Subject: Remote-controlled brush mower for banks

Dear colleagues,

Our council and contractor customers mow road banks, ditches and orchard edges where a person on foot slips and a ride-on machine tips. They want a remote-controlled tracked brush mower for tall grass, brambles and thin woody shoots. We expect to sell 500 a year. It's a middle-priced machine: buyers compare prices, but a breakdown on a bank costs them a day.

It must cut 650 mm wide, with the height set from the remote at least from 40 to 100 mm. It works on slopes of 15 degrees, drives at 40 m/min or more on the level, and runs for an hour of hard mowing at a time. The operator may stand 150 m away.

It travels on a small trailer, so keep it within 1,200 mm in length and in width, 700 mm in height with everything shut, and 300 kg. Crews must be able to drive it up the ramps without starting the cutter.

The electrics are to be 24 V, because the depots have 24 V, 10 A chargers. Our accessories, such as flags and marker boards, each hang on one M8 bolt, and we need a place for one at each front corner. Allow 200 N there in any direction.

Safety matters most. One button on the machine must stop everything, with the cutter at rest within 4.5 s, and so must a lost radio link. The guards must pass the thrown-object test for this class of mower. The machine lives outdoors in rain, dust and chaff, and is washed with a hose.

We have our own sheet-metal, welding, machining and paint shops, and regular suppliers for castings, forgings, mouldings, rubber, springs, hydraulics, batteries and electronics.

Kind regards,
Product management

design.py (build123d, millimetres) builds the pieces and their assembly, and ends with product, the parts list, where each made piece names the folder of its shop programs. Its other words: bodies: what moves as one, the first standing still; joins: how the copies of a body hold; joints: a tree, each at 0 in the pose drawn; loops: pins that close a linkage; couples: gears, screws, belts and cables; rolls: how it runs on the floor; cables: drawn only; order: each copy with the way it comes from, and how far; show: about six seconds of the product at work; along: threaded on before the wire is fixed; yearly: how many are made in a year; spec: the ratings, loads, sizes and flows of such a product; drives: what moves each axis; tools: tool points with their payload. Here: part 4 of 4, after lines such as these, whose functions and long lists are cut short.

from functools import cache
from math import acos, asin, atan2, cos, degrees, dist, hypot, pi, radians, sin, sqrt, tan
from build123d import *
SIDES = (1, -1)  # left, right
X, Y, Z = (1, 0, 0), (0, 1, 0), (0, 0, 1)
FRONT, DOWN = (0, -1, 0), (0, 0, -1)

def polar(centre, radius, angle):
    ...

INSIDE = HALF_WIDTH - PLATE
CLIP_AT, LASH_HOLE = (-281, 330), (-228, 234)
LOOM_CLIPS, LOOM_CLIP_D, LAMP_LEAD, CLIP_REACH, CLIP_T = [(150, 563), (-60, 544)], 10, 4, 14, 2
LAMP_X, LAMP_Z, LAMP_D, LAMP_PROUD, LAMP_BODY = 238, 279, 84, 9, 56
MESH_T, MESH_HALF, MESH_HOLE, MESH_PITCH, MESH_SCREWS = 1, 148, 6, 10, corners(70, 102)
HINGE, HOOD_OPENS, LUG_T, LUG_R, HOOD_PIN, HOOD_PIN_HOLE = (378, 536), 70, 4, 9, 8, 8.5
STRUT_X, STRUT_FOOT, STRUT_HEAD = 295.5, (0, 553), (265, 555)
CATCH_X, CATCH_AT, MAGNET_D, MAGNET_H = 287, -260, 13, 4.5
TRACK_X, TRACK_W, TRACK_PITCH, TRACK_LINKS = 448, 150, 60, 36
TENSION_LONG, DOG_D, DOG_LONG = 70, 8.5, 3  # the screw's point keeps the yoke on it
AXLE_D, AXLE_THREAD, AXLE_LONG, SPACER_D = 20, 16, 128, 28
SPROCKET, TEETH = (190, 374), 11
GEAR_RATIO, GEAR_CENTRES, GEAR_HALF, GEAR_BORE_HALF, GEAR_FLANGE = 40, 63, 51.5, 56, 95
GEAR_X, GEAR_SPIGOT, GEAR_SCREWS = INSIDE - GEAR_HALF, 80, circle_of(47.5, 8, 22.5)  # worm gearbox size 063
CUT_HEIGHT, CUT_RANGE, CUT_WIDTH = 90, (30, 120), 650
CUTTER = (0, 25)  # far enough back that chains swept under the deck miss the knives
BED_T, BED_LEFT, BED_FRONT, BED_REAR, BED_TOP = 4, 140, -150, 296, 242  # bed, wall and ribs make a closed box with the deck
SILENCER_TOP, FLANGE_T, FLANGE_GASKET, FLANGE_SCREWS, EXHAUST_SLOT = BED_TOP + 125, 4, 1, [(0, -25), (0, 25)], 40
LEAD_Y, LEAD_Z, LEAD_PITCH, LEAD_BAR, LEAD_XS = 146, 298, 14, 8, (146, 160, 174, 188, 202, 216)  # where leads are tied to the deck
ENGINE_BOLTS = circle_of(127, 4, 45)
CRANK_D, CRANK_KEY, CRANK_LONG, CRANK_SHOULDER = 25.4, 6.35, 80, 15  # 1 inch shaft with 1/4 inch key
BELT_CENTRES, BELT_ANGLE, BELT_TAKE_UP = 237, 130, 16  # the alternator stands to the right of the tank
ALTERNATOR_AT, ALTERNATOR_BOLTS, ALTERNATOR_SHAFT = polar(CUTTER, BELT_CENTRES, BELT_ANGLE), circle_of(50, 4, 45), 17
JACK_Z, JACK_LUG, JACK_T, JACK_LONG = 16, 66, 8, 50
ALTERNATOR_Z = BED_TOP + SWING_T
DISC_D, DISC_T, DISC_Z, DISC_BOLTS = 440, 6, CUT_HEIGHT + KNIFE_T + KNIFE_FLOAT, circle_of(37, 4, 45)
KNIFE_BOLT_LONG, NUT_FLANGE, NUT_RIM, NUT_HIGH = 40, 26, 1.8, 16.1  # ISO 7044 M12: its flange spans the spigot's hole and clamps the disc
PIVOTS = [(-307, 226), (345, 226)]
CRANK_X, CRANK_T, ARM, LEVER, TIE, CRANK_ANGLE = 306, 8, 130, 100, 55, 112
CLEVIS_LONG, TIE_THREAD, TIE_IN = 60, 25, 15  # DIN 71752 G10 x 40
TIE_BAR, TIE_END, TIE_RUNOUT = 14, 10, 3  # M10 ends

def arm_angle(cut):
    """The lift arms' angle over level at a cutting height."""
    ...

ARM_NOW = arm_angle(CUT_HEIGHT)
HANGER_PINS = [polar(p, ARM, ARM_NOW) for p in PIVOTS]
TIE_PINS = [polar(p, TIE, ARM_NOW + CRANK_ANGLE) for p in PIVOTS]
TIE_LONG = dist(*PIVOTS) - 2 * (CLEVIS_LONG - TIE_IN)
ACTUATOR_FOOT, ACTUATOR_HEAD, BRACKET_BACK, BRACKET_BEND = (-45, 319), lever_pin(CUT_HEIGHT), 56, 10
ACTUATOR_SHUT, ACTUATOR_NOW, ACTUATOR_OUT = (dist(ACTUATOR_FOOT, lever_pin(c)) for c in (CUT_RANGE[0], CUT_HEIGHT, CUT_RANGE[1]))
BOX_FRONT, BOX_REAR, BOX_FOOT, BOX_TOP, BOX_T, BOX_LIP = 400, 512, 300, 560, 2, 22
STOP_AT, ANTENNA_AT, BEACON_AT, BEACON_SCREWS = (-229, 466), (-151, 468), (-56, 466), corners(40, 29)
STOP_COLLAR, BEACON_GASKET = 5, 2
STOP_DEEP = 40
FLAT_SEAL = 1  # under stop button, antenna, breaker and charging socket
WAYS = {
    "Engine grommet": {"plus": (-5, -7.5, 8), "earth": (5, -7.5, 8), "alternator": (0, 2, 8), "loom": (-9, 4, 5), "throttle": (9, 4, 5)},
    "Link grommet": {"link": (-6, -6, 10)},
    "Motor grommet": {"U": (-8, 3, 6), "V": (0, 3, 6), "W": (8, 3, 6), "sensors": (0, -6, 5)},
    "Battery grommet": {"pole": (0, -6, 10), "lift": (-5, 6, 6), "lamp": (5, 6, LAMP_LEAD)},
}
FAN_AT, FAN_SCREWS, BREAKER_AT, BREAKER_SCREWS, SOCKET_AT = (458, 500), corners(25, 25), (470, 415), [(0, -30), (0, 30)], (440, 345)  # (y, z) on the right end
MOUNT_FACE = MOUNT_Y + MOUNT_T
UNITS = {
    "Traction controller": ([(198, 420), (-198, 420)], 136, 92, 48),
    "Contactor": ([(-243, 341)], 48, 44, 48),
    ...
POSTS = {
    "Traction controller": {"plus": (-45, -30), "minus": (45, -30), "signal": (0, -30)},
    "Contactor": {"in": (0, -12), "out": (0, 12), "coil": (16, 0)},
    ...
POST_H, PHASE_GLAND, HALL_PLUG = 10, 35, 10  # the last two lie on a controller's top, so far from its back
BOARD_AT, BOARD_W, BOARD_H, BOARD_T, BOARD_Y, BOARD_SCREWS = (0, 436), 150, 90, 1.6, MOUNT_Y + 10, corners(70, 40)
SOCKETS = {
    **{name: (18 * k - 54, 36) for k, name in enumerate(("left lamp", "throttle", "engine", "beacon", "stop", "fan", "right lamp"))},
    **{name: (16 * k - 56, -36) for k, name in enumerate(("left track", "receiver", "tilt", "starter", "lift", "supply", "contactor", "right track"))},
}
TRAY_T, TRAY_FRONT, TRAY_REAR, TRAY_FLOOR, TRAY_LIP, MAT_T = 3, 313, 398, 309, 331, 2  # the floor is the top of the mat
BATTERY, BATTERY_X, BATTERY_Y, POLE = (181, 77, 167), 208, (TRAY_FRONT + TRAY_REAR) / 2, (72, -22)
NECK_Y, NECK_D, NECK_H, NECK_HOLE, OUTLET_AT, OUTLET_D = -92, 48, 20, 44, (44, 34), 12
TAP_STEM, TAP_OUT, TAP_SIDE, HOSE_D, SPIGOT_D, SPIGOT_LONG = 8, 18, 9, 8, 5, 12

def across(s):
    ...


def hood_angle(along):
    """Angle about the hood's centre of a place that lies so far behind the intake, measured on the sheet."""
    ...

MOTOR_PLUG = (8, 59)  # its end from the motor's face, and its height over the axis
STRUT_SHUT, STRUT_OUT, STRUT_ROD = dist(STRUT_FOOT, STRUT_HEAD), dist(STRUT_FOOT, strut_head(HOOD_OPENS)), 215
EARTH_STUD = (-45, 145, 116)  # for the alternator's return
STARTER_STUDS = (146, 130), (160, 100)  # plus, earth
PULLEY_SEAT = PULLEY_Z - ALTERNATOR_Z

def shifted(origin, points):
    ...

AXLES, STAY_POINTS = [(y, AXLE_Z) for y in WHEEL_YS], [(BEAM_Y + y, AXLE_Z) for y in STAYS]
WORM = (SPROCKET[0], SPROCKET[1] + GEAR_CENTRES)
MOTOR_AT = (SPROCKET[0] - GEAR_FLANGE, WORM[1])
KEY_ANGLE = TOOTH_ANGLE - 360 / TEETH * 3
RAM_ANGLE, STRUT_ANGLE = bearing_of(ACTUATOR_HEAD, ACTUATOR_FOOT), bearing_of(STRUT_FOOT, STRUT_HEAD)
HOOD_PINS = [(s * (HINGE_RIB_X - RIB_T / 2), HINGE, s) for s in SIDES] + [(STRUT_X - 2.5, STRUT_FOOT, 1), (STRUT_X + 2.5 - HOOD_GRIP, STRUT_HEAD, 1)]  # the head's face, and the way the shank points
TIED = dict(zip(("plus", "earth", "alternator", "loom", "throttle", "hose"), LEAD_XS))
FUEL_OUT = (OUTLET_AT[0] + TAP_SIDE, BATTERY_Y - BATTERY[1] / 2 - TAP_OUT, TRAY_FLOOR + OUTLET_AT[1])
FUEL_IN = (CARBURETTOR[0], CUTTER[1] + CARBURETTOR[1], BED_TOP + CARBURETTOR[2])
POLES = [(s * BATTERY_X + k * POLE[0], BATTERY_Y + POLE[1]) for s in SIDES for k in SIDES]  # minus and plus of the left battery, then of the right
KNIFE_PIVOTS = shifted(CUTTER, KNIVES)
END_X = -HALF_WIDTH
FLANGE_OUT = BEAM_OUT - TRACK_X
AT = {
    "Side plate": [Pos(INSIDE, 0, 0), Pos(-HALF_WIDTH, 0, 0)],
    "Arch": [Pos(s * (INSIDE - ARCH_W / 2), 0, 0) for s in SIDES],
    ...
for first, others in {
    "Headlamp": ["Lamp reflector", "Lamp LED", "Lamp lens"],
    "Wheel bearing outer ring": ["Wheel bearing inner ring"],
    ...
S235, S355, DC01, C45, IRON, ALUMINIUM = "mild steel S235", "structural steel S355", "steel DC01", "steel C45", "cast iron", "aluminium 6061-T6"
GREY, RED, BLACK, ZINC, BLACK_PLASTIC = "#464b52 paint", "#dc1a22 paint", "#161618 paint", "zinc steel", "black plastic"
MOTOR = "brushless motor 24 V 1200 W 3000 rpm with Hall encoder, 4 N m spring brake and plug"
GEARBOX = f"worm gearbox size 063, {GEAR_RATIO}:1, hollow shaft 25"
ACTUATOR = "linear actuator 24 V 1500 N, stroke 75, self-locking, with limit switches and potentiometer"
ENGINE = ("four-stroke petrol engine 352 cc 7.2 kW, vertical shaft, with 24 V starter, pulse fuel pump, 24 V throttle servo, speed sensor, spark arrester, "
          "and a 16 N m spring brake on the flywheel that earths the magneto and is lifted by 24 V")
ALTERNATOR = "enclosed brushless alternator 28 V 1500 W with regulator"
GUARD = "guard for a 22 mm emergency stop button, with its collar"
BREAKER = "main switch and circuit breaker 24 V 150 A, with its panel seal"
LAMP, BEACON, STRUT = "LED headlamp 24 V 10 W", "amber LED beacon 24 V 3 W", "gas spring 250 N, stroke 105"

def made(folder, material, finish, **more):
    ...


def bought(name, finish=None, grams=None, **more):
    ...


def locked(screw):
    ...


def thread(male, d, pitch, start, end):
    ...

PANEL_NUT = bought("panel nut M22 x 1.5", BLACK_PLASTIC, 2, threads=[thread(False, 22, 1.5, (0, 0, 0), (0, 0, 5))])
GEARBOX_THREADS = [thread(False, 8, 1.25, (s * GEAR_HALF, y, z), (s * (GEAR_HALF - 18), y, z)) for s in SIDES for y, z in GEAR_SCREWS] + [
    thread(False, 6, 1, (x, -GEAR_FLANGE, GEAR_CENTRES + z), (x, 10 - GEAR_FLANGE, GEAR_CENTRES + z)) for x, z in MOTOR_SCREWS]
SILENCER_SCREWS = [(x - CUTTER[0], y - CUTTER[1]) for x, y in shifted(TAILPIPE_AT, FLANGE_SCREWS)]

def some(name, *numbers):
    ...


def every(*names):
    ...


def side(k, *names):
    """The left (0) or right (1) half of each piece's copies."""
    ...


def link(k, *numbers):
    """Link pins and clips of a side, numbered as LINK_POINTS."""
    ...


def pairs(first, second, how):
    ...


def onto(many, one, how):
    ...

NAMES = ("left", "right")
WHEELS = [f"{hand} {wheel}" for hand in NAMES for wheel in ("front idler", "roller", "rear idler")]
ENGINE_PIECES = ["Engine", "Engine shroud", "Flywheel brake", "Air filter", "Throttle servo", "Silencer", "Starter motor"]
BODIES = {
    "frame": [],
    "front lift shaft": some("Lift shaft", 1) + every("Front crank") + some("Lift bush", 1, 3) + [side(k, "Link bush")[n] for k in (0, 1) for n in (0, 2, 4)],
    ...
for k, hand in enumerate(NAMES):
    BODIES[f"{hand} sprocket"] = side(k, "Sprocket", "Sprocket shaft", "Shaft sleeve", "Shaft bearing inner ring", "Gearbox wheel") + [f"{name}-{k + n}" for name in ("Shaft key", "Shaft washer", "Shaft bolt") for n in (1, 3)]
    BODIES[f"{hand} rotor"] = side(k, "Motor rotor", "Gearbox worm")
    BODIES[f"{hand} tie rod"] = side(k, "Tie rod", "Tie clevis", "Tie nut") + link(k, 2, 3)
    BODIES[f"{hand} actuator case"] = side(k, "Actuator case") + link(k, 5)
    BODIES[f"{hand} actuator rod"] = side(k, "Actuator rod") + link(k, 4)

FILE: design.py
# MIG welds, ground flush on the nose; the hood's ribs are stitched.
JOINS = [
    *onto(every("Hood rib", "Cross rib", "Hood handle", "Hinge rib"), "Hood-1", "weld"), *onto(every("Hood rib"), "Cross rib-1", "weld"),
    *onto(every("Box end", "Service end"), "Box body-1", "weld"), *onto(every("Cover nut", "Strap nut", "Plate standoff", *WAYS), "Box body-1", "press"),
    *onto(every("Board standoff"), "Mounting plate-1", "press"),
    *onto(every("Deck hanger"), "Deck-1", "weld"), *onto(every("Chain"), "Chain rail-1", "linked"),
    *onto(every("Front crank"), "Lift shaft-1", "weld"), *onto(every("Rear crank"), "Lift shaft-2", "weld"), *pairs(every("Lift bush"), some("Lift shaft", 1, 2, 1, 2), "press"),
    *pairs(every("Wheel bearing outer ring"), [wheel for wheel in every("Track wheel") for _ in range(2)], "press"),
    *pairs(every("Shaft bearing inner ring"), every("Sprocket shaft"), "press"), *pairs(every("Shaft seal"), every("Bearing housing"), "press"),
    ["Strut lug-1", "Arch-1", "weld"], ["Filler neck-1", "Fuel tank-1", "weld"], ["Fuel outlet-1", "Fuel tank-1", "press"], ["Fuel tap-1", "Fuel outlet-1", "press"],
    *onto(every("Engine bed", "Bed wall", "Deck rib"), "Deck-1", "weld"), *onto(every("Bed wall", "Deck rib", "Lead bracket", "Jack lug", "Swing nut"), "Engine bed-1", "weld"),
    *onto(every("Deck rib"), "Bed wall-1", "weld"), *onto(every("Belt cover nut"), "Deck-1", "press"), ["Tailpipe flange-1", "Tailpipe-1", "weld"],
    *onto(every("Lead tie", "Loom tie"), "Lead bracket-1", "tie"),
    *onto(every("Strap stud"), "Battery tray-1", "press"),
    *onto(every("Battery stop", "Tray partition"), "Battery tray-1", "weld"), *onto(every("Tray mat"), "Battery tray-1", "glue"),
    *pairs(every("Pole boot", "Pole fuse"), 2 * every("Battery"), "press"),
    *pairs(every("Battery"), every("Tray mat"), "rests"),  # the straps also press them onto their mats
]
for k in (0, 1):
    plate, beam, tube, arch, tail, bracket = (f"{name}-{k + 1}" for name in ("Side plate", "Track beam", "Beam tube", "Arch", "Arch tail", "Actuator bracket"))
    ribs = side(k, "Beam gusset", "Beam upright", "Drive rib")
    JOINS += onto(every("Cross tube", "Nose", "Battery tray") + side(k, "Arch", "Arch tail", "Corner bracket", "Track beam", "Beam tube", "Box post", "Actuator bracket", "Bracket gusset") + ribs, plate, "weld")
    JOINS += onto(side(k, "Beam web", "Beam tube", "Beam gusset", "Beam upright"), beam, "weld") + onto(ribs, tube, "weld") + onto(side(k, "Bracket gusset"), bracket, "weld")
    JOINS += onto(side(k, "Arch tail", "Catch tab"), arch, "weld") + onto(side(k, "Hinge lug"), tail, "weld")
    JOINS += onto(side(k, "Beam stay", "End stay"), f"Beam web-{k + 1}", "weld") + pairs(2 * side(k, "Track skid"), side(k, "Beam stay", "End stay"), "weld")
    JOINS += pairs(side(k, "Link bush"), 2 * side(k, "Front crank", "Rear crank") + side(k, "Front crank", "Actuator bracket"), "press")


def hinge(name, on, moves, at, axis, **more):
    return {"name": name, "type": "hinge", "on": on, "moves": moves, "at": at, "axis": axis, **more}


def slide(name, on, moves, at, angle, travel, **more):
    return {"name": name, "type": "slide", "on": on, "moves": moves, "at": at, "axis": (0, *polar((0, 0), 1, angle)), "range": travel, **more}


LIFT_RANGE = [arm_angle(cut) - ARM_NOW for cut in CUT_RANGE]
RAM_RANGE = [ACTUATOR_SHUT - ACTUATOR_NOW, ACTUATOR_OUT - ACTUATOR_NOW]
JOINTS = [
    hinge("front lift shaft", "frame", "front lift shaft", (0, *PIVOTS[0]), X, range=LIFT_RANGE),
    hinge("rear lift shaft", "frame", "rear lift shaft", (0, *PIVOTS[1]), X),
    hinge("deck hangers", "front lift shaft", "deck", (0, *HANGER_PINS[0]), X),
    hinge("cutter", "deck", "cutter", (*CUTTER, BED_TOP), DOWN),
    *(hinge(f"knife {n + 1}", "cutter", f"knife {n + 1}", (*p, CUT_HEIGHT), Z, holds_by="load") for n, p in enumerate(KNIFE_PIVOTS)),  # their speed throws them out
    hinge("alternator", "deck", "alternator rotor", (*ALTERNATOR_AT, ALTERNATOR_Z), DOWN),
    hinge("hood", "frame", "hood", (0, *HINGE), (-1, 0, 0), range=[0, HOOD_OPENS], holds_by=["Strut tube-1", "Strut rod-1"]),  # the strut holds it open; its weight and the magnets keep it shut
    hinge("strut foot", "frame", "strut tube", (STRUT_X, *STRUT_FOOT), X),
    slide("strut", "strut tube", "strut rod", (STRUT_X, *STRUT_FOOT), STRUT_ANGLE, [0, STRUT_OUT - STRUT_SHUT]),
]
LOOPS = [{"between": ["deck", "rear lift shaft"], "at": (0, *HANGER_PINS[1]), "axis": X}, {"between": ["strut rod", "hood"], "at": (STRUT_X, *STRUT_HEAD), "axis": X}]
COUPLES = [{"follows": "alternator", "drive": "cutter", "between": ["Alternator pulley-1", "Engine pulley-1"], "belt": "V-belt-1"}]
DRIVES = [{"joint": "cutter", "by": ["Engine-1", "Crankshaft-1"], "rated": 20, "peak": 23, "speed": 18000, "brake": True}]  # 16 N m stop 0.2 kg m2 from 3000 rpm in 4 s
for k, (hand, s) in enumerate(zip(NAMES, SIDES)):
    n = k + 1
    JOINTS += [
        hinge(f"{hand} track", "frame", f"{hand} sprocket", (s * TRACK_X, *SPROCKET), X),
        hinge(f"{hand} motor", "frame", f"{hand} rotor", (s * GEAR_X, *WORM), Y),
        *(hinge(name, "frame", name, (s * TRACK_X, *p), X) for name, p in zip(WHEELS[3 * k:], AXLES)),
        hinge(f"{hand} tie rod", "front lift shaft", f"{hand} tie rod", (s * CRANK_X, *TIE_PINS[0]), X),
        hinge(f"{hand} actuator foot", "frame", f"{hand} actuator case", (s * CRANK_X, *ACTUATOR_FOOT), X),
        slide(f"{hand} lift", f"{hand} actuator case", f"{hand} actuator rod", (s * CRANK_X, *ACTUATOR_FOOT), RAM_ANGLE + 180, RAM_RANGE),
    ]
    LOOPS += [{"between": [f"{hand} tie rod", "rear lift shaft"], "at": (s * CRANK_X, *TIE_PINS[1]), "axis": X},
              {"between": [f"{hand} actuator rod", "front lift shaft"], "at": (s * CRANK_X, *ACTUATOR_HEAD), "axis": X}]
    COUPLES += [{"follows": f"{hand} motor", "drive": f"{hand} track", "ratio": GEAR_RATIO, "between": [f"Gearbox worm-{n}", f"Gearbox wheel-{n}"], "unit": True},
                *({"follows": name, "drive": f"{hand} track", "between": [f"Track wheel-{3 * k + m + 1}", f"Sprocket-{n}"], "belt": f"Track-{n}"} for m, name in enumerate(WHEELS[3 * k:3 * k + 3]))]
    DRIVES += [{"joint": f"{hand} track", "by": [f"Motor stator-{n}", f"Motor rotor-{n}"], "rated": 106, "peak": 160, "speed": 450, "brake": True},
               {"joint": "front lift shaft", "by": [f"Actuator case-{n}", f"Actuator rod-{n}"], "rated": 130, "peak": 175, "speed": 4.6}]  # the actuator pushes on its slide with 1500 N at 8 mm/s; this is what it gives the shaft


# ---- Cables ----
BEND_RADIUS = 3.5  # in diameters


def cable(d, colour, *way):
    """A cable round the corners given. A body's name hands the corners after it to that body; after None they hang free, as slack."""
    body, points = "frame", []
    for item in way:
        if item is None or isinstance(item, str):
            body = item
        else:
            points.append((body, Vector(item)))
    legs = [(b - a).normalized() for (_, a), (_, b) in zip(points, points[1:])]
    through = [(*points[0], legs[0])]
    for (body, p), a, b in zip(points[1:], legs, legs[1:]):
        half, r = radians(a.get_angle(b)) / 2, BEND_RADIUS * d
        if body and half < 0.02:
            through += [(body, p, a)]
        elif body:
            through += [(body, p - a * r * tan(half), a), (body, p + (b - a).normalized() * r * (1 / cos(half) - 1), (a + b).normalized()), (body, p + b * r * tan(half), b)]
    through += [(*points[-1], legs[-1])]
    kept = [one for one, after in zip(through, through[1:]) if (after[1] - one[1]).length > 0.5] + through[-1:]
    return {"d": d, "finish": f"{colour} rubber", "through": [[body, [round(v, 2) for v in p], [round(v, 4) for v in heading]] for body, p, heading in kept]}


def post(name, terminal, k=0):
    places, _, _, deep = UNITS[name]
    x, z = shifted(places[k], [POSTS[name][terminal]])[0]
    return x, MOUNT_FACE + deep + POST_H - 4, z


def plug(name):
    return BOARD_AT[0] - SOCKETS[name][0], BOARD_Y + BOARD_T, BOARD_AT[1] + SOCKETS[name][1]


def rise(start, y, *corners_in_layer):
    """Out of a terminal to a layer of the box, and on through (x, z) corners."""
    return [start, *((x, y, z) for x, z in (start[::2], *corners_in_layer))]


def hop(start, end, y, *corners_in_layer):
    return [*rise(start, y, *corners_in_layer, end[::2]), end]


def outlet(grommet, lead, k=0):
    """(x, z) of a lead's way through a grommet."""
    x, z, _ = WAYS[f"{grommet} grommet"][lead]
    place = (AT[f"{grommet} grommet"][k] * Pos(-x, z, 0)).position
    return place.X, place.Z


def at_y(point, y):
    return point[0], y, point[1]


TRACTION, FUSES, RELAY, LIFTER = "Traction controller", "Fuse block", "Starter relay", "Lift controller"
LUG_Y, LOW, MID, HIGH = post(FUSES, "in")[1], 456, 486, 502  # layers of the box
BREAKER_IN, BREAKER_OUT = ((END_X + BOX_T + 42, BREAKER_AT[0], BREAKER_AT[1] + v) for v in (22, -22))
STARTER_PLUS, STARTER_EARTH = ((x, CUTTER[1] + 95, BED_TOP + z) for x, z in STARTER_STUDS)
ENGINE_PLUG, ENGINE_EARTH = (122, CUTTER[1], BED_TOP + 135), (EARTH_STUD[0], CUTTER[1] + EARTH_STUD[1], BED_TOP + EARTH_STUD[2])
ALTERNATOR_PLUS, ALTERNATOR_MINUS = ((ALTERNATOR_AT[0] + 28, ALTERNATOR_AT[1] + v, ENGINE_EARTH[2]) for v in (-4, -14))
LOOP_Z, HOSE_Y, LANE_IN = 280, 250, 14  # leads and hose hang in front of the way by which a battery is lifted out


def slack(lead, y, high, d):
    """A hanging loop from the frame to the lead's tie on the deck, and up from there."""
    x, tie = TIED[lead], (TIED[lead], LEAD_Y + d / 2)
    return [(x, y, LOOP_Z), None, (x, y, 200), (*tie, 200), "deck", (*tie, LEAD_Z - 5), (*tie, high)]


def to_deck(start, layer, lead, y, high, via=()):
    """From a terminal through the engine grommet, along the lane between tank and battery, and down into the loop."""
    (x, z), d = outlet("Engine", lead), WAYS["Engine grommet"][lead][2]
    return [*rise(start, layer, *via, (x, z)), (x, 390, z), (x - LANE_IN, 350, z), (x - LANE_IN, y, z), (TIED[lead], y, 380), *slack(lead, y, high, d)]


def from_pole(n, way_in, y):
    """From a battery's pole out of its boot, and through a grommet to a layer of the box."""
    lug = (POLES[n][0], TRAY_FLOOR + BATTERY[2] + 6)
    return [at_y(lug, POLES[n][1]), at_y(lug, 351), at_y(way_in, 385), at_y(way_in, y)]


# Rails
#   24 V battery, 175 A: two 12 V batteries in series, with a 175 A fuse on each plus pole. It feeds the breaker and the fuse block's battery bus, on which lie
#     the alternator (28 V, 54 A, fuse 70 A) and the charging socket (10 A, fuse 15 A): neither can lose its battery or feed a load when the breaker is open.
#   24 V live, 150 A: after the breaker; the contactor's input, the starter relay (80 A, fuse 100 A) and the control board (3 A, fuse 5 A).
#   24 V switched, 150 A, and 200 A for 30 s: after the contactor; the traction controllers (60 A rated, 91 A peak, a slow 80 A fuse each) and the lift controller (2 x 5 A, fuse 15 A).
#   5 V, 0.6 A: the board's converter, which bears 72 V; its controller, the receiver and the tilt sensor take 0.15 A.
#   Cutter, alternator and tracks do not have their full loads at once: the board slows the tracks when the engine's speed or the battery's voltage sags.
# Drivers and inputs
#   Power leads bear 125 C: those 10 across are 25 mm2 (170 A), 8 are 16 mm2 (125 A), and the phases, 6 across, are single cores of 10 mm2 (95 A).
#   Track motors: a traction controller each, by three phase leads; Hall sensors and the spring brake by an 8-core lead; speed and direction from the board.
#   Lift actuators: the lift controller, by a 5-core lead each (motor and potentiometer); its set point from the board.
#   Alternator: a lead to the fuse block; it returns through the crankcase to the starter's earth stud.
#   Starter: the starter relay; the flywheel brake's magnet (0.6 A) and the speed sensor by the engine loom; the throttle servo by its own lead.
#   Contactor coil, relay coil, flywheel brake, lamps and beacon: low-side switches of the board; the fan runs while the breaker is on.
#   Stop button: its closed contacts feed the contactor's coil and the flywheel brake's magnet. When it or the breaker opens, or the board lets go on a tilt or
#     a lost radio link, tracks and lift lose their supply, all three spring brakes fall in, and the flywheel brake's contact earths the magneto.
CABLES = [
    cable(10, "red", *from_pole(1, outlet("Link", "link"), 445), (116, 445, 541), (-116, 445, 541), *from_pole(2, outlet("Link", "link", 1), 445)[::-1]),
    cable(10, "red", *from_pole(3, outlet("Battery", "pole", 1), BREAKER_AT[0]), BREAKER_IN),
    cable(10, "red", BREAKER_IN, (-250, MID + 8, BREAKER_IN[2]), *((post(FUSES, "battery")[0], MID + 8, z) for z in (BREAKER_IN[2], 385)), post(FUSES, "battery")),
    cable(10, "red", BREAKER_OUT, (BREAKER_OUT[0], LUG_Y, post("Contactor", "in")[2]), post("Contactor", "in")),
    cable(10, "red", post("Contactor", "in"), post(FUSES, "in")),
    cable(10, "red", post("Contactor", "out"), post(FUSES, "switched")),
    *(cable(8, "red", *hop(post(FUSES, f"{hand} track"), post(TRACTION, "plus", k), HIGH - 3)) for k, hand in enumerate(NAMES)),
    cable(10, "black", *from_pole(0, outlet("Battery", "pole"), LUG_Y), post(TRACTION, "minus")),
    cable(10, "black", post(TRACTION, "minus"), (215, LUG_Y, 364), (-50, LUG_Y, 364), post(FUSES, "minus")),
    cable(8, "black", post(FUSES, "minus"), post(TRACTION, "minus", 1)),
    cable(8, "red", post(FUSES, "starter"), post(RELAY, "in")),
    cable(5, "black", (END_X + 24, *SOCKET_AT), (-292, *SOCKET_AT), (-285, MID + 6, SOCKET_AT[1]), *rise(post(FUSES, "charger"), MID + 6)[::-1]),
    cable(5, "black", *hop(post(FUSES, "lift"), post(LIFTER, "supply"), MID + 10)),
    cable(4, "black", *hop(post(FUSES, "board"), plug("supply"), MID)),
    # engine
    cable(8, "red", *to_deck(post(RELAY, "out"), HIGH, "plus", 234, STARTER_PLUS[2]), STARTER_PLUS),
    cable(8, "black", *to_deck(post(TRACTION, "minus"), HIGH, "earth", 234, STARTER_EARTH[2]), STARTER_EARTH),
    cable(5, "black", *to_deck(plug("engine"), LOW + 8, "loom", 212, ENGINE_PLUG[2], [(18, 514)]), (TIED["loom"], *ENGINE_PLUG[1:]), ENGINE_PLUG),
    cable(5, "black", *to_deck(plug("throttle"), MID, "throttle", 212, 400), (TIED["throttle"], -65, 452), *((99, CUTTER[1] - 205, z) for z in (452, BED_TOP + 162))),
    cable(8, "red", *to_deck(post(FUSES, "alternator"), HIGH + 3, "alternator", 222, ALTERNATOR_PLUS[2]), *((x, 188, ALTERNATOR_PLUS[2]) for x in (130, -75)), (-100, *ALTERNATOR_PLUS[1:]), ALTERNATOR_PLUS),
    cable(8, "black", "deck", ALTERNATOR_MINUS, (-110, *ALTERNATOR_MINUS[1:]), (-85, *ENGINE_EARTH[1:]), ENGINE_EARTH),
    cable(HOSE_D, "black", FUEL_OUT, (100, *FUEL_OUT[1:]), *((x, HOSE_Y, FUEL_OUT[2]) for x in (112, TIED["hose"])), *slack("hose", HOSE_Y, FUEL_OUT[2], HOSE_D),
          *((x, -80, FUEL_IN[2]) for x in (TIED["hose"], FUEL_IN[0])), FUEL_IN),
    # signals
    cable(4, "black", *hop(plug("contactor"), post("Contactor", "coil"), MID + 4)),
    cable(4, "black", *hop(plug("starter"), post(RELAY, "coil"), MID)),
    cable(4, "black", *hop(plug("lift"), post(LIFTER, "signal"), MID)),
    cable(4, "black", *hop(plug("tilt"), post("Tilt sensor", "signal"), MID + 2)),
    cable(4, "black", *hop(plug("receiver"), post("Receiver", "signal"), MID + 8)),
    cable(3, "black", (*ANTENNA_AT, BOX_TOP - 12), (*ANTENNA_AT, 530), (-100, MID, 530), (295, MID, 530), (295, MID, 341), *rise(post("Receiver", "antenna"), MID)[::-1]),
    cable(4, "black", *rise(plug("stop"), STOP_AT[1], (-50, 497), (STOP_AT[0], 497), (STOP_AT[0], BOX_TOP + STOP_COLLAR - STOP_DEEP))),
    cable(4, "black", *rise(plug("beacon"), BEACON_AT[1], (BEACON_AT[0], 525), (BEACON_AT[0], BOX_TOP + BEACON_GASKET))),
    cable(3, "black", *rise(plug("fan"), MID - 2, (END_X + BOX_T + 20, 484))),
]
for k, (hand, s) in enumerate(zip(NAMES, SIDES)):
    (x, z), top = UNITS[TRACTION][0][k], UNITS[TRACTION][2] / 2 + 3
    lift_out, lamp_out, lamp_x, lamp_z = outlet("Battery", "lift", k), outlet("Battery", "lamp", k), s * (INSIDE - CLIP_T - LAMP_LEAD / 2), CLIP_AT[1] + CLIP_REACH
    clipped = [(y + run, z - CLIP_REACH) for y, z in LOOM_CLIPS for run in (30, -50)]  # through the clips under the arch
    for lead, (_, v, d) in WAYS["Motor grommet"].items():
        (u, high), y = outlet("Motor", lead, k), MOUNT_FACE + (HALL_PLUG if lead == "sensors" else PHASE_GLAND)
        pin = (s * GEAR_X + (-s * 16 if lead == "sensors" else u - x), MOTOR_AT[1] + MOTOR_PLUG[1])
        CABLES += [cable(d, "black", (u, y, z + top), (u, y, high), (u, 330, high), at_y(pin, 140), at_y(pin, MOTOR_AT[0] - MOTOR_PLUG[0]))]
    CABLES += [
        cable(4, "black", *hop(plug(f"{hand} track"), post(TRACTION, "signal", k), MID, (s * 120, 412))),
        cable(6, "black", *rise(post(LIFTER, hand), MID - 6, (s * 90, 445), lift_out), at_y(lift_out, 365), (s * 312, 320, 512), *((lamp_x - s * 5, *p) for p in clipped),
              f"{hand} actuator case", (s * 263, -122, 390), (s * 263, -122, 340)),
        cable(LAMP_LEAD, "black", *rise(plug(f"{hand} lamp"), LOW + 8, (s * 100, 479), (s * 235, 479), lamp_out), at_y(lamp_out, 360), (s * 318, 324, 512), *((lamp_x, *p) for p in clipped),
              (lamp_x, -118, 325), (lamp_x, -225, 325), (lamp_x, -255, lamp_z), (lamp_x, -310, lamp_z), (lamp_x, -384, 338), (s * (LAMP_X + 24), -384, LAMP_Z + 14)),  # well under the tailpipe
    ]


# ---- Order of assembly ----
def step(names, way=None, travel=60, **more):
    return {"put": names, **({"from": way, "travel": travel} if way else {}), **more}


def group(name, steps, way, travel):
    return [{"group": name, "steps": steps}, step([f"@{name}"], way, travel)]


def frame_steps():
    steps = [step(["Side plate-2"]), *group("tray", [step(["Battery tray-1"]), step(every("Strap stud"), Y, 20)], X, 60), step(every("Cross tube"), X), step(["Side plate-1"], X),
             step(every("Battery stop", "Tray partition"), Z), step(["Nose-1"], FRONT)]
    for k, s in enumerate(SIDES):
        out, inward = across(s), across(-s)
        web = [step(side(k, "Beam web")), step(side(k, "Beam stay", "End stay"), out), step(side(k, "Track skid"), DOWN)]
        steps += [step(side(k, "Arch", "Box post", "Actuator bracket"), inward), step(side(k, "Arch tail", "Catch tab"), inward), step(side(k, "Bracket gusset"), Y), step(side(k, "Hinge lug"), inward),
                  step(side(k, "Track beam", "Corner bracket"), out), *group(f"{NAMES[k]} web", web, DOWN, 80), step(side(k, "Beam tube"), out), step(side(k, "Beam gusset", "Beam upright", "Drive rib"), out)]
    return steps + [step(["Strut lug-1"], across(-1))]


def lamp_steps():
    steps = [step(every("Headlamp", "Lamp reflector", "Lamp LED", "Lamp lens"), FRONT), step(every("Lamp screw"), FRONT, 25), step(every("Lamp nut"), Y, 50)]
    for k, s in enumerate(SIDES):
        steps += [step(side(k, "Clip screw"), across(s), 15), step(side(k, "Cable clip", "Loom clip"), across(-s), 12), step(side(k, "Clip nut", "Loom screw"), across(-s), 60)]
    return steps


def running_gear_steps(k):
    out, inward = across(SIDES[k]), across(-SIDES[k])
    steps = [step(side(k, "Stay bolt"), out, 30)]
    for n, end in ((2 * k + 1, FRONT), (2 * k + 2, Y)):  # the screw goes in through the spanner's slot
        steps += [step(some("Tension screw", n), path=[(0, -56.7 * end[1], 0), (15 * inward[0], 0, 0), (0, 0, 80)]), step(some("Tension yoke", n), end, 180)]
    for m in range(3):
        n = 3 * k + m + 1
        spacers = side(k, "Roller spacer") if m == 1 else some("Wheel spacer", 7 + 4 * k + m, 8 + 4 * k + m)
        rings = [[f"Wheel bearing {ring} ring-{2 * n - j}" for ring in ("outer", "inner")] for j in (1, 0)]
        wheel = [step(some("Track wheel", n)), step(rings[0], out), step(some("Wheel spacer", n), out), step(rings[1], out), step(some("Wheel circlip", n), out), step(spacers[:1], inward), step(spacers[1:], out)]
        steps += group(WHEELS[n - 1], wheel, DOWN, 130)
    washers, nuts = side(k, "Axle washer"), side(k, "Axle nut")
    return steps + [step(side(k, "Wheel axle"), out, 130), step(washers[:3], out, 30), step(washers[3:], inward, 28), step(nuts[:3], out, 30), step(nuts[3:], inward, 25)]


def drive_steps(k):
    n, out, inward = k + 1, across(SIDES[k]), across(-SIDES[k])
    keyed = (0, *polar((0, 0), 1, KEY_ANGLE))
    gearmotor = [step(side(k, "Gearbox case", "Gearbox wheel", "Gearbox worm")), step(side(k, "Motor housing", "Motor stator", "Motor rotor", "Motor brake"), FRONT), step(side(k, "Motor screw"), FRONT, 30)]
    shaft = [step(side(k, "Sprocket shaft")), step(side(k, "Shaft bearing inner ring", "Shaft bearing outer ring"), inward, 190), step(side(k, "Shaft sleeve"), inward, 170), step(some("Shaft key", n), keyed, 20)]
    return [*group(f"{NAMES[k]} gearmotor", gearmotor, inward, 60), step(side(k, "Bearing housing"), out), step(side(k, "Housing screw"), out, 40), *group(f"{NAMES[k]} sprocket shaft", shaft, out, 200),
            step(some("Shaft washer", n), inward, 20), step(some("Shaft bolt", n), inward, 30), step(side(k, "Shaft seal"), out, 80), step(some("Shaft key", n + 2), keyed, 20),
            step(side(k, "Sprocket"), out, 110), step(some("Shaft washer", n + 2), out, 30), step(some("Shaft bolt", n + 2), out, 40)]


def pin_steps(*numbers, under_nose=False):
    """Link pins go in from inside, and take their clips."""
    ways = [[(-140 * s, 0, 0), (0, 150, 0), (0, 0, -400)] if under_nose else [(-80 * s, 0, 0)] for s in SIDES]
    return [one for k, way in enumerate(ways) for n in numbers for one in (step(link(k, n)[:1], path=way), step(link(k, n)[1:], FRONT, 20))]


def lift_steps():
    shafts, ties = [], []
    for m, (name, crank, eyes) in enumerate((("front lift shaft", "Front crank", (0, 2, 4)), ("rear lift shaft", "Rear crank", (1, 3)))):
        shaft = [step(some("Lift shaft", m + 1)), *(step(side(k, crank), across(s)) for k, s in enumerate(SIDES))]
        shaft += [step([side(k, "Lift bush")[m], *(side(k, "Link bush")[n] for n in eyes)], across(s), 30) for k, s in enumerate(SIDES)]
        shafts.append(group(name, shaft, Y, 60))
    for k, hand in enumerate(NAMES):
        tie = [step(side(k, "Tie rod")), *(step([side(k, name)[m]], way) for name in ("Tie nut", "Tie clevis") for m, way in enumerate((FRONT, Y)))]
        ties += group(f"{hand} tie rod", tie, Y, 60)
    steps = group("lift linkage", [*shafts[0], *ties, *shafts[1], *pin_steps(2, 3)], DOWN, 250)
    for k, s in enumerate(SIDES):
        steps += [step(side(k, "Lift pivot"), across(s), 40), step(side(k, "Pivot screw"), across(s), 20), step(side(k, "Link bush")[5:], across(-s), 20),
                  step(side(k, "Actuator case", "Actuator rod"), path=[(0, 0, 50), (-100 * s, 0, 0), (0, 100, 0), (0, 0, 300)])]
    return steps + pin_steps(4, under_nose=True) + pin_steps(5)


def deck_steps():
    to_engine = (*polar((0, 0), -1, BELT_ANGLE), 0)
    bed = [step(["Engine bed-1"]), step(every("Lead bracket", "Jack lug"), Z), step(every("Swing nut", "Bed wall"), DOWN)]
    curtain = [step(["Chain rail-1"]), step(every("Chain"), in_place="opened")]
    alternator = [step(["Alternator plate-1"]), step(every("Alternator", "Alternator rotor"), Z, 70), step(every("Alternator bolt"), DOWN, 40), step(["Alternator pulley-1"], DOWN, 50), step(["Pulley nut-1"], DOWN, 30)]
    jack = [step(["Jack screw-1"]), step(["Jack nut-1"], (*polar((0, 0), 1, BELT_ANGLE), 0), 50)]
    cutter = [step(["Cutter disc-1"]), step(every("Knife"), DOWN, 20), step(every("Knife bush"), DOWN, 20), step(every("Knife bolt"), DOWN, 45), step(every("Knife nut"), Z, 30)]
    deck = [step(["Deck-1"]), step(every("Belt cover nut", "Deck hanger"), Z, 20), *group("engine bed", bed, Z, 40), step(every("Deck rib"), Z, 80),
            *group("chain curtain", curtain, DOWN, 40), step(every("Rail screw"), FRONT, 20), step(every("Rail nut"), Y, 20),
            step(["Rear flap-1"], FRONT, 20), step(["Flap strip-1"], FRONT, 20), step(every("Flap screw"), Y, 25), step(every("Flap nut"), FRONT, 20),
            *group("alternator", alternator, Z, 70), step(every("Swing washer"), Z, 20), step(every("Swing bolt"), Z, 30), *group("jack", jack, to_engine, 40),
            step(every(*ENGINE_PIECES, "Crankshaft"), Z, 200), step(every("Engine bolt"), DOWN, 110), step(["Crankshaft key-1"], X, 20), step(["Engine pulley-1"], DOWN, 80),
            step(["V-belt-1"], in_place="wound"),  # endless: it is laid over the pulleys through the deck's opening, with the alternator swung in
            step(["Belt cover-1"], DOWN, 30), step(every("Belt cover screw"), DOWN, 20),
            step(["Cutter hub-1"], DOWN, 120), step(["Hub washer-1"], DOWN, 30), step(["Hub bolt-1"], DOWN, 100), *group("cutter", cutter, DOWN, 40), step(every("Disc bolt"), DOWN, 30)]
    tailpipe = [step(["Tailpipe-1"]), step(["Tailpipe flange-1"], DOWN, 20)]
    return [*group("deck", deck, DOWN, 450), *pin_steps(0, 1), step(every("Lead tie", "Loom tie"), in_place="tied"),
            step(["Tailpipe gasket-1"], Z, 20), {"group": "tailpipe", "steps": tailpipe}, step(["@tailpipe"], path=[(0, 0, 15), (-300, 0, 0)]), step(every("Tailpipe screw"), Z, 30),
            step(["Hose clip-1"], X, 15), step(["Hose clip-2"], Y, 15)]  # the clips come with the hose, and clamp it on its spigots


def box_steps():
    right = across(-1)
    plate = [step(["Mounting plate-1"]), step(every("Board standoff"), FRONT, 20), step(every(*UNITS, "Control board"), Y, 20), step(every("Unit screw", "Board screw"), Y, 20)]
    box = [step(["Box body-1"]), step(every("Cover nut"), FRONT, 10), step(every("Strap nut"), Y, 10), step(every("Plate standoff"), FRONT, 20),
           step(["Box end-1"], X, 30), step(["Service end-1"], right, 30), step(every(*WAYS), FRONT, 10)]
    return [*group("control box", box, Y, 120), step(every("Box washer"), Y, 120), step(every("Box bolt"), Y, 130),
            step(every("Breaker", "Breaker gasket", "Fan"), X, 60), step(["Box filter-1", "Socket gasket-1"], right, 20), step(every("Breaker screw", "Fan screw", "Charging socket"), right, 40), step(every("Fan nut", "Socket nut"), X, 50),
            step(every("Stop gasket", "Antenna gasket"), Z, 30), step(every("Stop collar", "Stop shroud", "Antenna", "Beacon gasket", "Beacon base", "Beacon LEDs", "Beacon lens"), Z, 30), step(every("Stop button", "Beacon screw"), Z, 60), step(every("Stop nut", "Antenna nut", "Beacon nut"), DOWN, 45),
            {"group": "mounting plate", "steps": plate}, step(["@mounting plate"], path=[(0, 3, 0), (0, 0, 14), (0, 110, 0)]), step(every("Plate screw"), Y, 120)]


def supply_steps():
    tank = [step(["Fuel tank-1"]), step(["Filler neck-1"], Z, 20), step(["Fuel outlet-1"], FRONT, 20), step(["Fuel tap-1"], FRONT, 30), step(["Fuel cap-1"], Z, 30)]
    lifted = [(0, 0, 25), (0, -50, 0), (0, 0, 280)]
    return [step(every("Tray mat"), path=lifted), *group("tank", tank, Z, 300), step(every("Battery"), path=lifted), step(every("Strap"), path=[(0, -12, 0), (0, 0, 300)]),
            step(every("Strap lock nut", "Strap top screw"), FRONT, 15), step(every("Pole boot", "Pole fuse"), Z, 20)]


def cover_steps():
    cover = [step(["Box cover-1"]), step(["Box filter-2"], Y, 20), step(every("Filter screw"), Y, 20), step(every("Filter nut"), FRONT, 20)]
    steps = [step(["Box gasket-1"], Y, 20), step(every("Gasket spacer"), Y, 20), *group("cover", cover, Y, 20), step(every("Cover screw"), Y, 20)]
    for k, (s, panel) in enumerate(zip(SIDES, ("Side panel", "Exhaust panel"))):
        steps += [step(every(panel), across(s), 15), step(side(k, "Panel screw"), across(s), 15)]
    return steps


def hood_steps():
    up = (0, *polar((0, 0), 1, hood_angle(CATCH_AT)))
    hood = [step(["Hood-1"]), step(every("Hood rib", "Hinge rib"), DOWN, 30), step(["Cross rib-1"], DOWN, 30), step(["Hood handle-1"], Z, 30), step(["Hood mesh-1"], DOWN, 30)]
    for n, (_, along) in enumerate(MESH_SCREWS):
        hood += [step(some(name, n + 1), (0, *polar((0, 0), way, hood_angle(along))), 20) for name, way in (("Mesh screw", -1), ("Mesh nut", 1))]
    steps = [step(every("Catch magnet"), up, 20), step(every("Strut tube", "Strut rod"), across(-1), 20), step(["Hood pin-3"], across(-1), 20), *group("hood", hood, Z, 100)]
    for n, s in ((1, 1), (2, -1), (4, 1)):  # reached through the side windows
        window = (0, 290 - HOOD_PINS[n - 1][1][0], 510 - HOOD_PINS[n - 1][1][1])
        steps += [step(some("Hood pin", n), path=[(-20 * s, 0, 0), window, (260 * s, 0, 0)])]
    return steps + [step(some("Hood clip", n + 1), path=[(0, -12, 0), (0, -16, 5 if n < 2 else -5), (0, 240 - y, 510 - z), (220 * k, 0, 0)]) for n, (_, (y, z), k) in enumerate(HOOD_PINS)]


ORDER = [*frame_steps(), *lamp_steps(), *running_gear_steps(0), *running_gear_steps(1), *lift_steps(), *drive_steps(0), *drive_steps(1), *box_steps(), *supply_steps(), *deck_steps(),
         *hood_steps(), *cover_steps(), step(every("Track"), in_place="wound")]  # endless: pushed on from the side with the idlers slid back

product = {
    "name": "Remote-controlled tracked brush mower",
    "yearly": 500,
    "pieces": {
        "Side plate": made("side_plate", S355, GREY),
        "Arch": made("arch", S235, GREY),
        "Arch tail": made("arch_tail", S235, GREY),
        "Cross tube": made("cross_tube", S235, GREY),
        "Nose": made("nose", S235, GREY),
        "Battery tray": made("battery_tray", S235, GREY),
        "Battery stop": made("battery_stop", S235, GREY),
        "Tray partition": made("tray_partition", S235, GREY),
        "Corner bracket": made("corner_bracket", S235, GREY),
        "Track beam": made("track_beam", S355, GREY),
        "Beam web": made("beam_web", S355, GREY),
        "Beam tube": made("beam_tube", S355, GREY),
        "Beam gusset": made("beam_gusset", S355, GREY),
        "Beam upright": made("beam_upright", S355, GREY),
        "Drive rib": made("drive_rib", S355, GREY),
        "Box post": made("box_post", S235, GREY),
        "Actuator bracket": made("actuator_bracket", S235, GREY),
        "Bracket gusset": made("bracket_gusset", S235, GREY),
        "Hinge lug": made("hinge_lug", S355, GREY),
        "Strut lug": made("strut_lug", S235, GREY),
        "Catch tab": made("catch_tab", S235, GREY),
        "Catch magnet": bought("ferrite pot magnet 13 x 4.5 with M3 stud, 10 N, thread lock", ZINC, 4, threads=[thread(True, 3, 0.5, (0, 0, 0), (0, 0, -7))]),
        "Side panel": made("side_panel", DC01, RED),
        "Exhaust panel": made("exhaust_panel", DC01, RED),
        "Panel screw": locked("ISO7380 M4x6"),
        "Clip screw": bought("ISO7380 M5x14"),
        "Cable clip": bought("P-clip 4 mm", BLACK_PLASTIC, 1),
        "Clip nut": bought("ISO7040 M5"),
        "Loom clip": bought("P-clip 10 mm", BLACK_PLASTIC, 2),
        "Loom screw": locked("ISO7380 M3x5"),
        "Headlamp": bought(LAMP, BLACK, 220),
        "Lamp reflector": bought(LAMP, "chrome", 30),
        "Lamp LED": bought(LAMP, "#f0c828 plastic", 2),
        "Lamp lens": bought(LAMP, "clear", 5),
        "Lamp screw": bought("ISO7380 M4x16"),
        "Lamp nut": bought("ISO10511 M4"),
        "Track": bought("rubber track 150 x 60 x 36 with steel cords and cores", "black rubber", 15000, material="rubber NR"),
        "Beam stay": made("beam_stay", S235, GREY),
        "End stay": made("end_stay", S235, GREY),
        "Track skid": made("track_skid", S235, GREY),
        "Stay bolt": locked("ISO4017 M10x20"),
        "Tension yoke": made("tension_yoke", S355, ZINC),
        "Tension screw": bought(f"hexagon bolt M12 x {TENSION_LONG} with dog point and locking patch", ZINC, 70, threads=[thread(True, 12, 1.75, (0, 0, 0), (0, 0, DOG_LONG - TENSION_LONG))]),
        "Track wheel": made("wheel", IRON, BLACK),

        "Wheel bearing outer ring": bought("sealed ball bearing 6204-2RS, 20 x 47 x 14", "steel", 76),
        "Wheel bearing inner ring": bought("sealed ball bearing 6204-2RS, 20 x 47 x 14", "steel", 30),
        "Wheel circlip": bought("circlip DIN 472 47 x 1.75", "blackened steel", 6, material="spring steel", flexible=True),
        "Wheel spacer": made("wheel_spacer", S235, ZINC),
        "Roller spacer": made("roller_spacer", S235, ZINC),
        "Wheel axle": made("wheel_axle", C45, ZINC, threads=[thread(True, AXLE_THREAD, 2, (0, 0, s * AXLE_LONG / 2), (0, 0, s * (FLANGE_OUT + 3))) for s in SIDES]),
        "Axle washer": bought("ISO7089 M16"),
        "Axle nut": bought("ISO7040 M16"),
        "Gearbox case": bought(GEARBOX, "aluminium", 3400, threads=GEARBOX_THREADS),
        "Gearbox wheel": bought(GEARBOX, "bronze", 2100),
        "Gearbox worm": bought(GEARBOX, "steel", 700),
        "Motor housing": bought(MOTOR, BLACK, 1200),
        "Motor stator": bought(MOTOR, "copper", 2600),
        "Motor rotor": bought(MOTOR, "steel", 1700),
        "Motor brake": bought(MOTOR, BLACK, 1000),
        "Motor screw": locked("ISO4762 M6x20"),
        "Bearing housing": made("bearing_housing", IRON, GREY),
        "Housing screw": locked("ISO4762 M8x30"),
        "Sprocket shaft": made("sprocket_shaft", "alloy steel 42CrMo4", "blackened steel"),
        "Shaft sleeve": made("shaft_sleeve", S235, ZINC),
        "Shaft bearing outer ring": bought("BEARING 6205"),
        "Shaft bearing inner ring": bought("BEARING 6205"),
        "Shaft seal": bought("shaft lip seal 32 x 52 x 7", "black rubber", 14, material="rubber NBR"),
        "Shaft key": bought("parallel key DIN 6885 A 8 x 7 x 45", "steel", 19),
        "Sprocket": made("sprocket", IRON, BLACK),
        "Shaft washer": bought("washer DIN 440 R 11", ZINC, 19),
        "Shaft bolt": locked("ISO4017 M10x20"),
        "Lift shaft": made("lift_shaft", S235, BLACK),
        "Front crank": made("front_crank", S235, BLACK),
        "Rear crank": made("rear_crank", S235, BLACK),
        "Lift bush": bought("sintered bronze flanged bush 14 x 18 x 22", "bronze", 16, material="sintered bronze"),
        "Lift pivot": made("lift_pivot", C45, "blackened steel"),
        "Pivot screw": locked("ISO7380 M4x10"),
        "Link bush": bought("wrapped plain bush 10 x 12 x 8", "bronze", 2, material="phosphor bronze"),
        "Link pin": bought("grooved clevis pin 10 for a grip of 20", ZINC, 16),
        "Link clip": bought("DIN6799 8"),
        "Tie rod": made("tie_rod", S235, ZINC, threads=[thread(True, TIE_END, 1.5, (0, 0, s * TIE_LONG / 2), (0, 0, s * (TIE_LONG / 2 - TIE_THREAD))) for s in SIDES]),
        "Tie clevis": bought("clevis DIN 71752 G10 x 40", ZINC, 110, threads=[thread(False, 10, 1.5, (0, CLEVIS_LONG, 0), (0, 40, 0))]),
        "Tie nut": bought("ISO4035 M10"),
        "Actuator case": bought(ACTUATOR, "aluminium", 1000),
        "Actuator rod": bought(ACTUATOR, "stainless steel", 250),
        "Deck": made("deck", S355, BLACK),
        "Deck hanger": made("deck_hanger", S235, BLACK),
        "Chain rail": made("chain_rail", S235, BLACK),
        "Chain": bought("long-link chain 2.5 mm, three links and a ring", ZINC, 10),
        "Rail screw": bought("ISO4762 M5x14"),
        "Rail nut": bought("ISO7040 M5"),
        "Rear flap": made("rear_flap", "rubber CR", "black rubber"),
        "Flap strip": made("flap_strip", S235, BLACK),
        "Flap screw": bought("ISO4762 M5x18"),
        "Flap nut": bought("ISO7040 M5"),
        "Engine bed": made("engine_bed", S235, BLACK),
        "Bed wall": made("bed_wall", S235, BLACK),
        "Deck rib": made("deck_rib", S355, BLACK),
        "Lead bracket": made("lead_bracket", S235, BLACK),
        "Lead tie": bought("cable tie 4.8 x 120", BLACK_PLASTIC, 1, material="PA6", flexible=True),
        "Loom tie": bought("cable tie 4.8 x 100", BLACK_PLASTIC, 1, material="PA6", flexible=True),
        "Belt cover": made("belt_cover", S235, BLACK),
        "Belt cover nut": bought("CLINCH M5"),
        "Belt cover screw": locked("ISO7380 M5x10"),
        "Engine": bought(ENGINE, "aluminium", 13500, threads=[thread(False, 10, 1.5, (x, y, 0), (x, y, 24)) for x, y in ENGINE_BOLTS]),
        "Crankshaft": bought(ENGINE, "steel", 7000, threads=[thread(False, 11.11, 1.27, (0, 0, -CRANK_LONG), (0, 0, 32 - CRANK_LONG))]),
        "Engine shroud": bought(ENGINE, BLACK_PLASTIC, 1200),
        "Flywheel brake": bought(ENGINE, "steel", 600),
        "Air filter": bought(ENGINE, BLACK_PLASTIC, 900),
        "Throttle servo": bought(ENGINE, BLACK_PLASTIC, 70),
        "Silencer": bought(ENGINE, "blackened steel", 1600, threads=[thread(False, 6, 1, (x, y, SILENCER_TOP - BED_TOP), (x, y, SILENCER_TOP - BED_TOP - 14)) for x, y in SILENCER_SCREWS]),
        "Starter motor": bought(ENGINE, "steel", 1700),
        "Engine bolt": locked("ISO4017 M10x25"),
        "Crankshaft key": bought("square key 1/4 x 1/4 x 56", "steel", 17),
        "Tailpipe gasket": bought("exhaust gasket 25, two holes 50 apart", "blackened steel", 4),
        "Tailpipe": made("tailpipe", S235, BLACK),
        "Tailpipe flange": made("tailpipe_flange", S235, BLACK),
        "Tailpipe screw": bought("ISO4762 M6x16"),
        "Alternator plate": made("alternator_plate", S235, BLACK),
        "Swing nut": bought("weld nut DIN 929 M8", "steel", 5, threads=[thread(False, 8, 1.25, (0, 0, 0), (0, 0, 6.5))]),
        "Swing washer": bought("ISO7089 M8"),
        "Swing bolt": bought("ISO4017 M8x20 with a locking patch"),
        "Jack lug": made("jack_lug", S235, BLACK),
        "Jack screw": bought(f"ISO4017 M8x{JACK_LONG}"),
        "Jack nut": bought("ISO4035 M8"),
        "Alternator": bought(ALTERNATOR, "aluminium", 3000, threads=[thread(False, 8, 1.25, (x, y, 0), (x, y, 16)) for x, y in ALTERNATOR_BOLTS]),
        "Alternator rotor": bought(ALTERNATOR, "steel", 2000, threads=[thread(True, 14, 1.5, (0, 0, PULLEY_SEAT + 1), (0, 0, PULLEY_SEAT - 12))]),
        "Alternator bolt": locked("ISO4017 M8x20"),
        "Engine pulley": made("engine_pulley", ALUMINIUM, "aluminium"),
        "Alternator pulley": made("alternator_pulley", C45, ZINC),
        "Pulley nut": bought("ISO4035 M14x1.5"),
        "V-belt": bought("cogged V-belt AX30, 13 x 8, 812 outside", "black rubber", 80, material="rubber CR"),
        "Cutter hub": made("cutter_hub", C45, "blackened steel"),
        "Hub washer": bought("heavy washer DIN 6340 13", ZINC, 32),
        "Hub bolt": bought("hexagon bolt 7/16-20 UNF x 3 1/4, grade 8, thread lock", ZINC, 72, threads=[thread(True, 11.11, 1.27, (0, 0, -45), (0, 0, -82.5))]),
        "Cutter disc": made("cutter_disc", S355, BLACK),
        "Disc bolt": locked("ISO4017 M10x20"),
        "Knife": made("knife", "wear steel 450 HB", BLACK),
        "Knife bush": made("knife_bush", "case-hardening steel 16MnCr5", "blackened steel"),
        "Knife bolt": bought(f"ISO10642 M12x{KNIFE_BOLT_LONG} class 10.9"),
        "Knife nut": bought("all-metal flange lock nut ISO 7044 M12 class 10", ZINC, 27, threads=[thread(False, 12, 1.75, (0, 0, 0), (0, 0, NUT_HIGH))]),
        "Box body": made("box_body", DC01, GREY),
        "Box end": made("box_end", DC01, GREY),
        "Service end": made("service_end", DC01, GREY),
        "Cover nut": bought("CLINCH M5"),
        "Strap nut": bought("CLINCH M5"),
        "Plate standoff": bought("STANDOFF M5x12"),
        "Box bolt": locked("ISO4017 M8x12"),
        "Box washer": bought("ISO7089 M8"),
        **{name: bought("slit cable-entry grommet 34 x 2, gripping " + ", ".join(f"{d}" for _, _, d in ways.values()), "black rubber", 9, material="rubber EPDM") for name, ways in WAYS.items()},
        "Mounting plate": made("mounting_plate", S235, ZINC),
        "Plate screw": locked("ISO4762 M5x10"),
        "Traction controller": bought("brushless motor controller 24 V 100 A with brake output", "aluminium", 900),
        "Contactor": bought("DC contactor 24 V 200 A", BLACK_PLASTIC, 350),
        "Fuse block": bought("fuse block 24 V 200 A with three plus buses and a negative bus", BLACK_PLASTIC, 250),
        "Starter relay": bought("starter relay 24 V 100 A", BLACK_PLASTIC, 120),
        "Lift controller": bought("two-channel reversing motor controller 24 V 10 A with position feedback", "aluminium", 150),
        "Tilt sensor": bought("two-axis tilt sensor 5 V, trips at 45 degrees", BLACK_PLASTIC, 40),
        "Receiver": bought("2.4 GHz radio receiver 5 V with outside antenna", BLACK_PLASTIC, 25),
        "Unit screw": locked("ISO4762 M4x8"),
        "Board standoff": bought("STANDOFF M3x10"),
        "Control board": made("control_board", "FR4", "green plastic"),
        "Board screw": bought("ISO4762 M3x8"),
        "Stop shroud": bought(GUARD, "#e6d21e plastic", 25),
        "Stop collar": bought(GUARD, BLACK_PLASTIC, 12),
        "Stop gasket": bought("flat seal 22 x 66 x 1", "black rubber", 4, material="rubber EPDM"),
        "Stop button": bought("emergency stop button 22 mm, 2 NC contacts 24 V 6 A, twist release", "#d41c1c plastic", 55, threads=[thread(True, 22, 1.5, (0, 0, 0), (0, 0, -18))]),
        "Stop nut": PANEL_NUT,
        "Antenna": bought("2.4 GHz puck antenna, M12 stud", BLACK_PLASTIC, 50, threads=[thread(True, 12, 1.75, (0, 0, 0), (0, 0, -12))]),
        "Antenna gasket": bought("flat seal 12 x 46 x 1", "black rubber", 2, material="rubber EPDM"),
        "Antenna nut": bought("ISO4035 M12"),
        "Beacon base": bought(BEACON, "aluminium", 70),
        "Beacon gasket": bought(BEACON, "black rubber", 16, material="rubber EPDM"),
        "Beacon LEDs": bought(BEACON, "#f0b414 plastic", 50),
        "Beacon lens": bought(BEACON, "clear", 70),
        "Beacon screw": bought("ISO7380 M4x16"),
        "Beacon nut": bought("ISO10511 M4"),
        "Breaker": bought(BREAKER, BLACK_PLASTIC, 150, threads=[thread(False, 5, 0.8, (x, y, -FLAT_SEAL), (x, y, -12)) for x, y in BREAKER_SCREWS]),
        "Breaker gasket": bought(BREAKER, "black rubber", 3, material="rubber EPDM"),
        "Breaker screw": bought("ISO7380 M5x10"),
        "Charging socket": bought("capped charging socket 24 V 10 A with fuse, M22", BLACK_PLASTIC, 30, threads=[thread(True, 22, 1.5, (0, 0, 0), (0, 0, -14))]),
        "Socket gasket": bought("flat seal 22 x 30 x 1", "black rubber", 0.5, material="rubber EPDM"),
        "Socket nut": PANEL_NUT,
        "Fan": bought("fan 60 x 20, 24 V 2 W", BLACK_PLASTIC, 50),
        "Box filter": bought("louvred fan filter 60 with mat and seal, IP54", BLACK_PLASTIC, 20),
        "Fan screw": bought("ISO7380 M4x30"),
        "Fan nut": bought("ISO10511 M4"),
        "Box gasket": made("box_gasket", "foam", "black foam"),
        "Gasket spacer": bought("spacer ring 5.3 x 8 x 2", ZINC, 0.5),
        "Box cover": made("box_cover", DC01, GREY),
        "Cover screw": locked("ISO7380 M5x10"),
        "Filter screw": bought("ISO7380 M4x12"),
        "Filter nut": bought("ISO10511 M4"),
        "Tray mat": made("tray_mat", "rubber CR", "black rubber"),
        "Battery": bought("sealed lead-acid battery 12 V 20 Ah", BLACK_PLASTIC, 6000),
        "Pole boot": bought("battery terminal boot", "black rubber", 4, material="rubber EPDM"),
        "Pole fuse": bought("battery terminal fuse 175 A in its boot", "#c81e1e rubber", 40, material="rubber EPDM"),
        "Fuel tank": made("fuel_tank", "HDPE", BLACK_PLASTIC),
        "Filler neck": bought("spin-weld filler neck 48 x 4", BLACK_PLASTIC, 17, material="HDPE", threads=[thread(True, NECK_D, 4, (0, 0, NECK_H), (0, 0, 3))]),
        "Fuel cap": bought("fuel cap 48 x 4, vented through a roll-over valve", "#1e6ec8 plastic", 30, material="HDPE", threads=[thread(False, NECK_D, 4, (0, 0, 0), (0, 0, -16))]),
        "Fuel outlet": bought("fuel tank bush 8 x 12", "black rubber", 2, material="rubber NBR"),
        "Fuel tap": bought("push-in fuel tap with filter, for hose 4.5 x 8", ZINC, 35),
        "Hose clip": bought("spring hose clip 8", ZINC, 1),
        "Strap": made("strap", DC01, BLACK),
        "Strap stud": bought("STUD M5x15"),
        "Strap lock nut": bought("ISO7040 M5"),
        "Strap top screw": locked("ISO7380 M5x8"),
        "Hood": made("hood", DC01, RED),
        "Hood rib": made("hood_rib", S235, RED),
        "Cross rib": made("cross_rib", S235, RED),
        "Hood handle": made("hood_handle", S235, RED),
        "Hinge rib": made("hinge_rib", S355, RED),
        "Hood mesh": made("hood_mesh", DC01, RED),
        "Mesh screw": locked("ISO7380 M5x8"),
        "Mesh nut": bought("DIN1587 M5"),
        "Strut tube": bought(STRUT, BLACK, 70),
        "Strut rod": bought(STRUT, "chrome", 40),
        "Hood pin": bought("grooved clevis pin 8 for a grip of 12", ZINC, 7),
        "Hood clip": bought("DIN6799 6"),
    },
    "bodies": BODIES,
    "joins": JOINS,
    "joints": JOINTS,
    "loops": LOOPS,
    "couples": COUPLES,
    "drives": DRIVES,
    "tools": [{"on": "Cutter disc-1", "at": (*CUTTER, DISC_Z), "payload_kg": 0}],
    "rolls": {"along": FRONT, "wheels": [[f"{hand} track", f"Sprocket-{k + 1}"] for k, hand in enumerate(NAMES)], "driven_by": "left track"},
    "cables": CABLES,
    "order": ORDER,
    "show": [
        {"light": True, "seconds": 0.3},
        {"move": {"front lift shaft": -23, "cutter": 720}, "seconds": 1.2},
        {"move": {"left track": 400, "right track": 400, "cutter": 3600}, "seconds": 2, "steady": True},
        {"move": {"front lift shaft": 12, "cutter": 4320}, "seconds": 1},
        {"move": {"left track": 0, "right track": 0}, "seconds": 1.2},
        {"move": {"hood": HOOD_OPENS}, "seconds": 1},
    ],
    "spec": {
        "size": [1046, 962, 625], "grams": 240000, "volts": 24, "watts": 2400, "use": "vehicle, outdoor", "rpm": 3000, "hot": {"Silencer-1": 300, "Tailpipe-1": 300},
        "loads": [{"joint": "cutter", "newton_metres": 20}, *({"joint": f"{hand} track", "newton_metres": 106} for hand in NAMES)],
    },
}
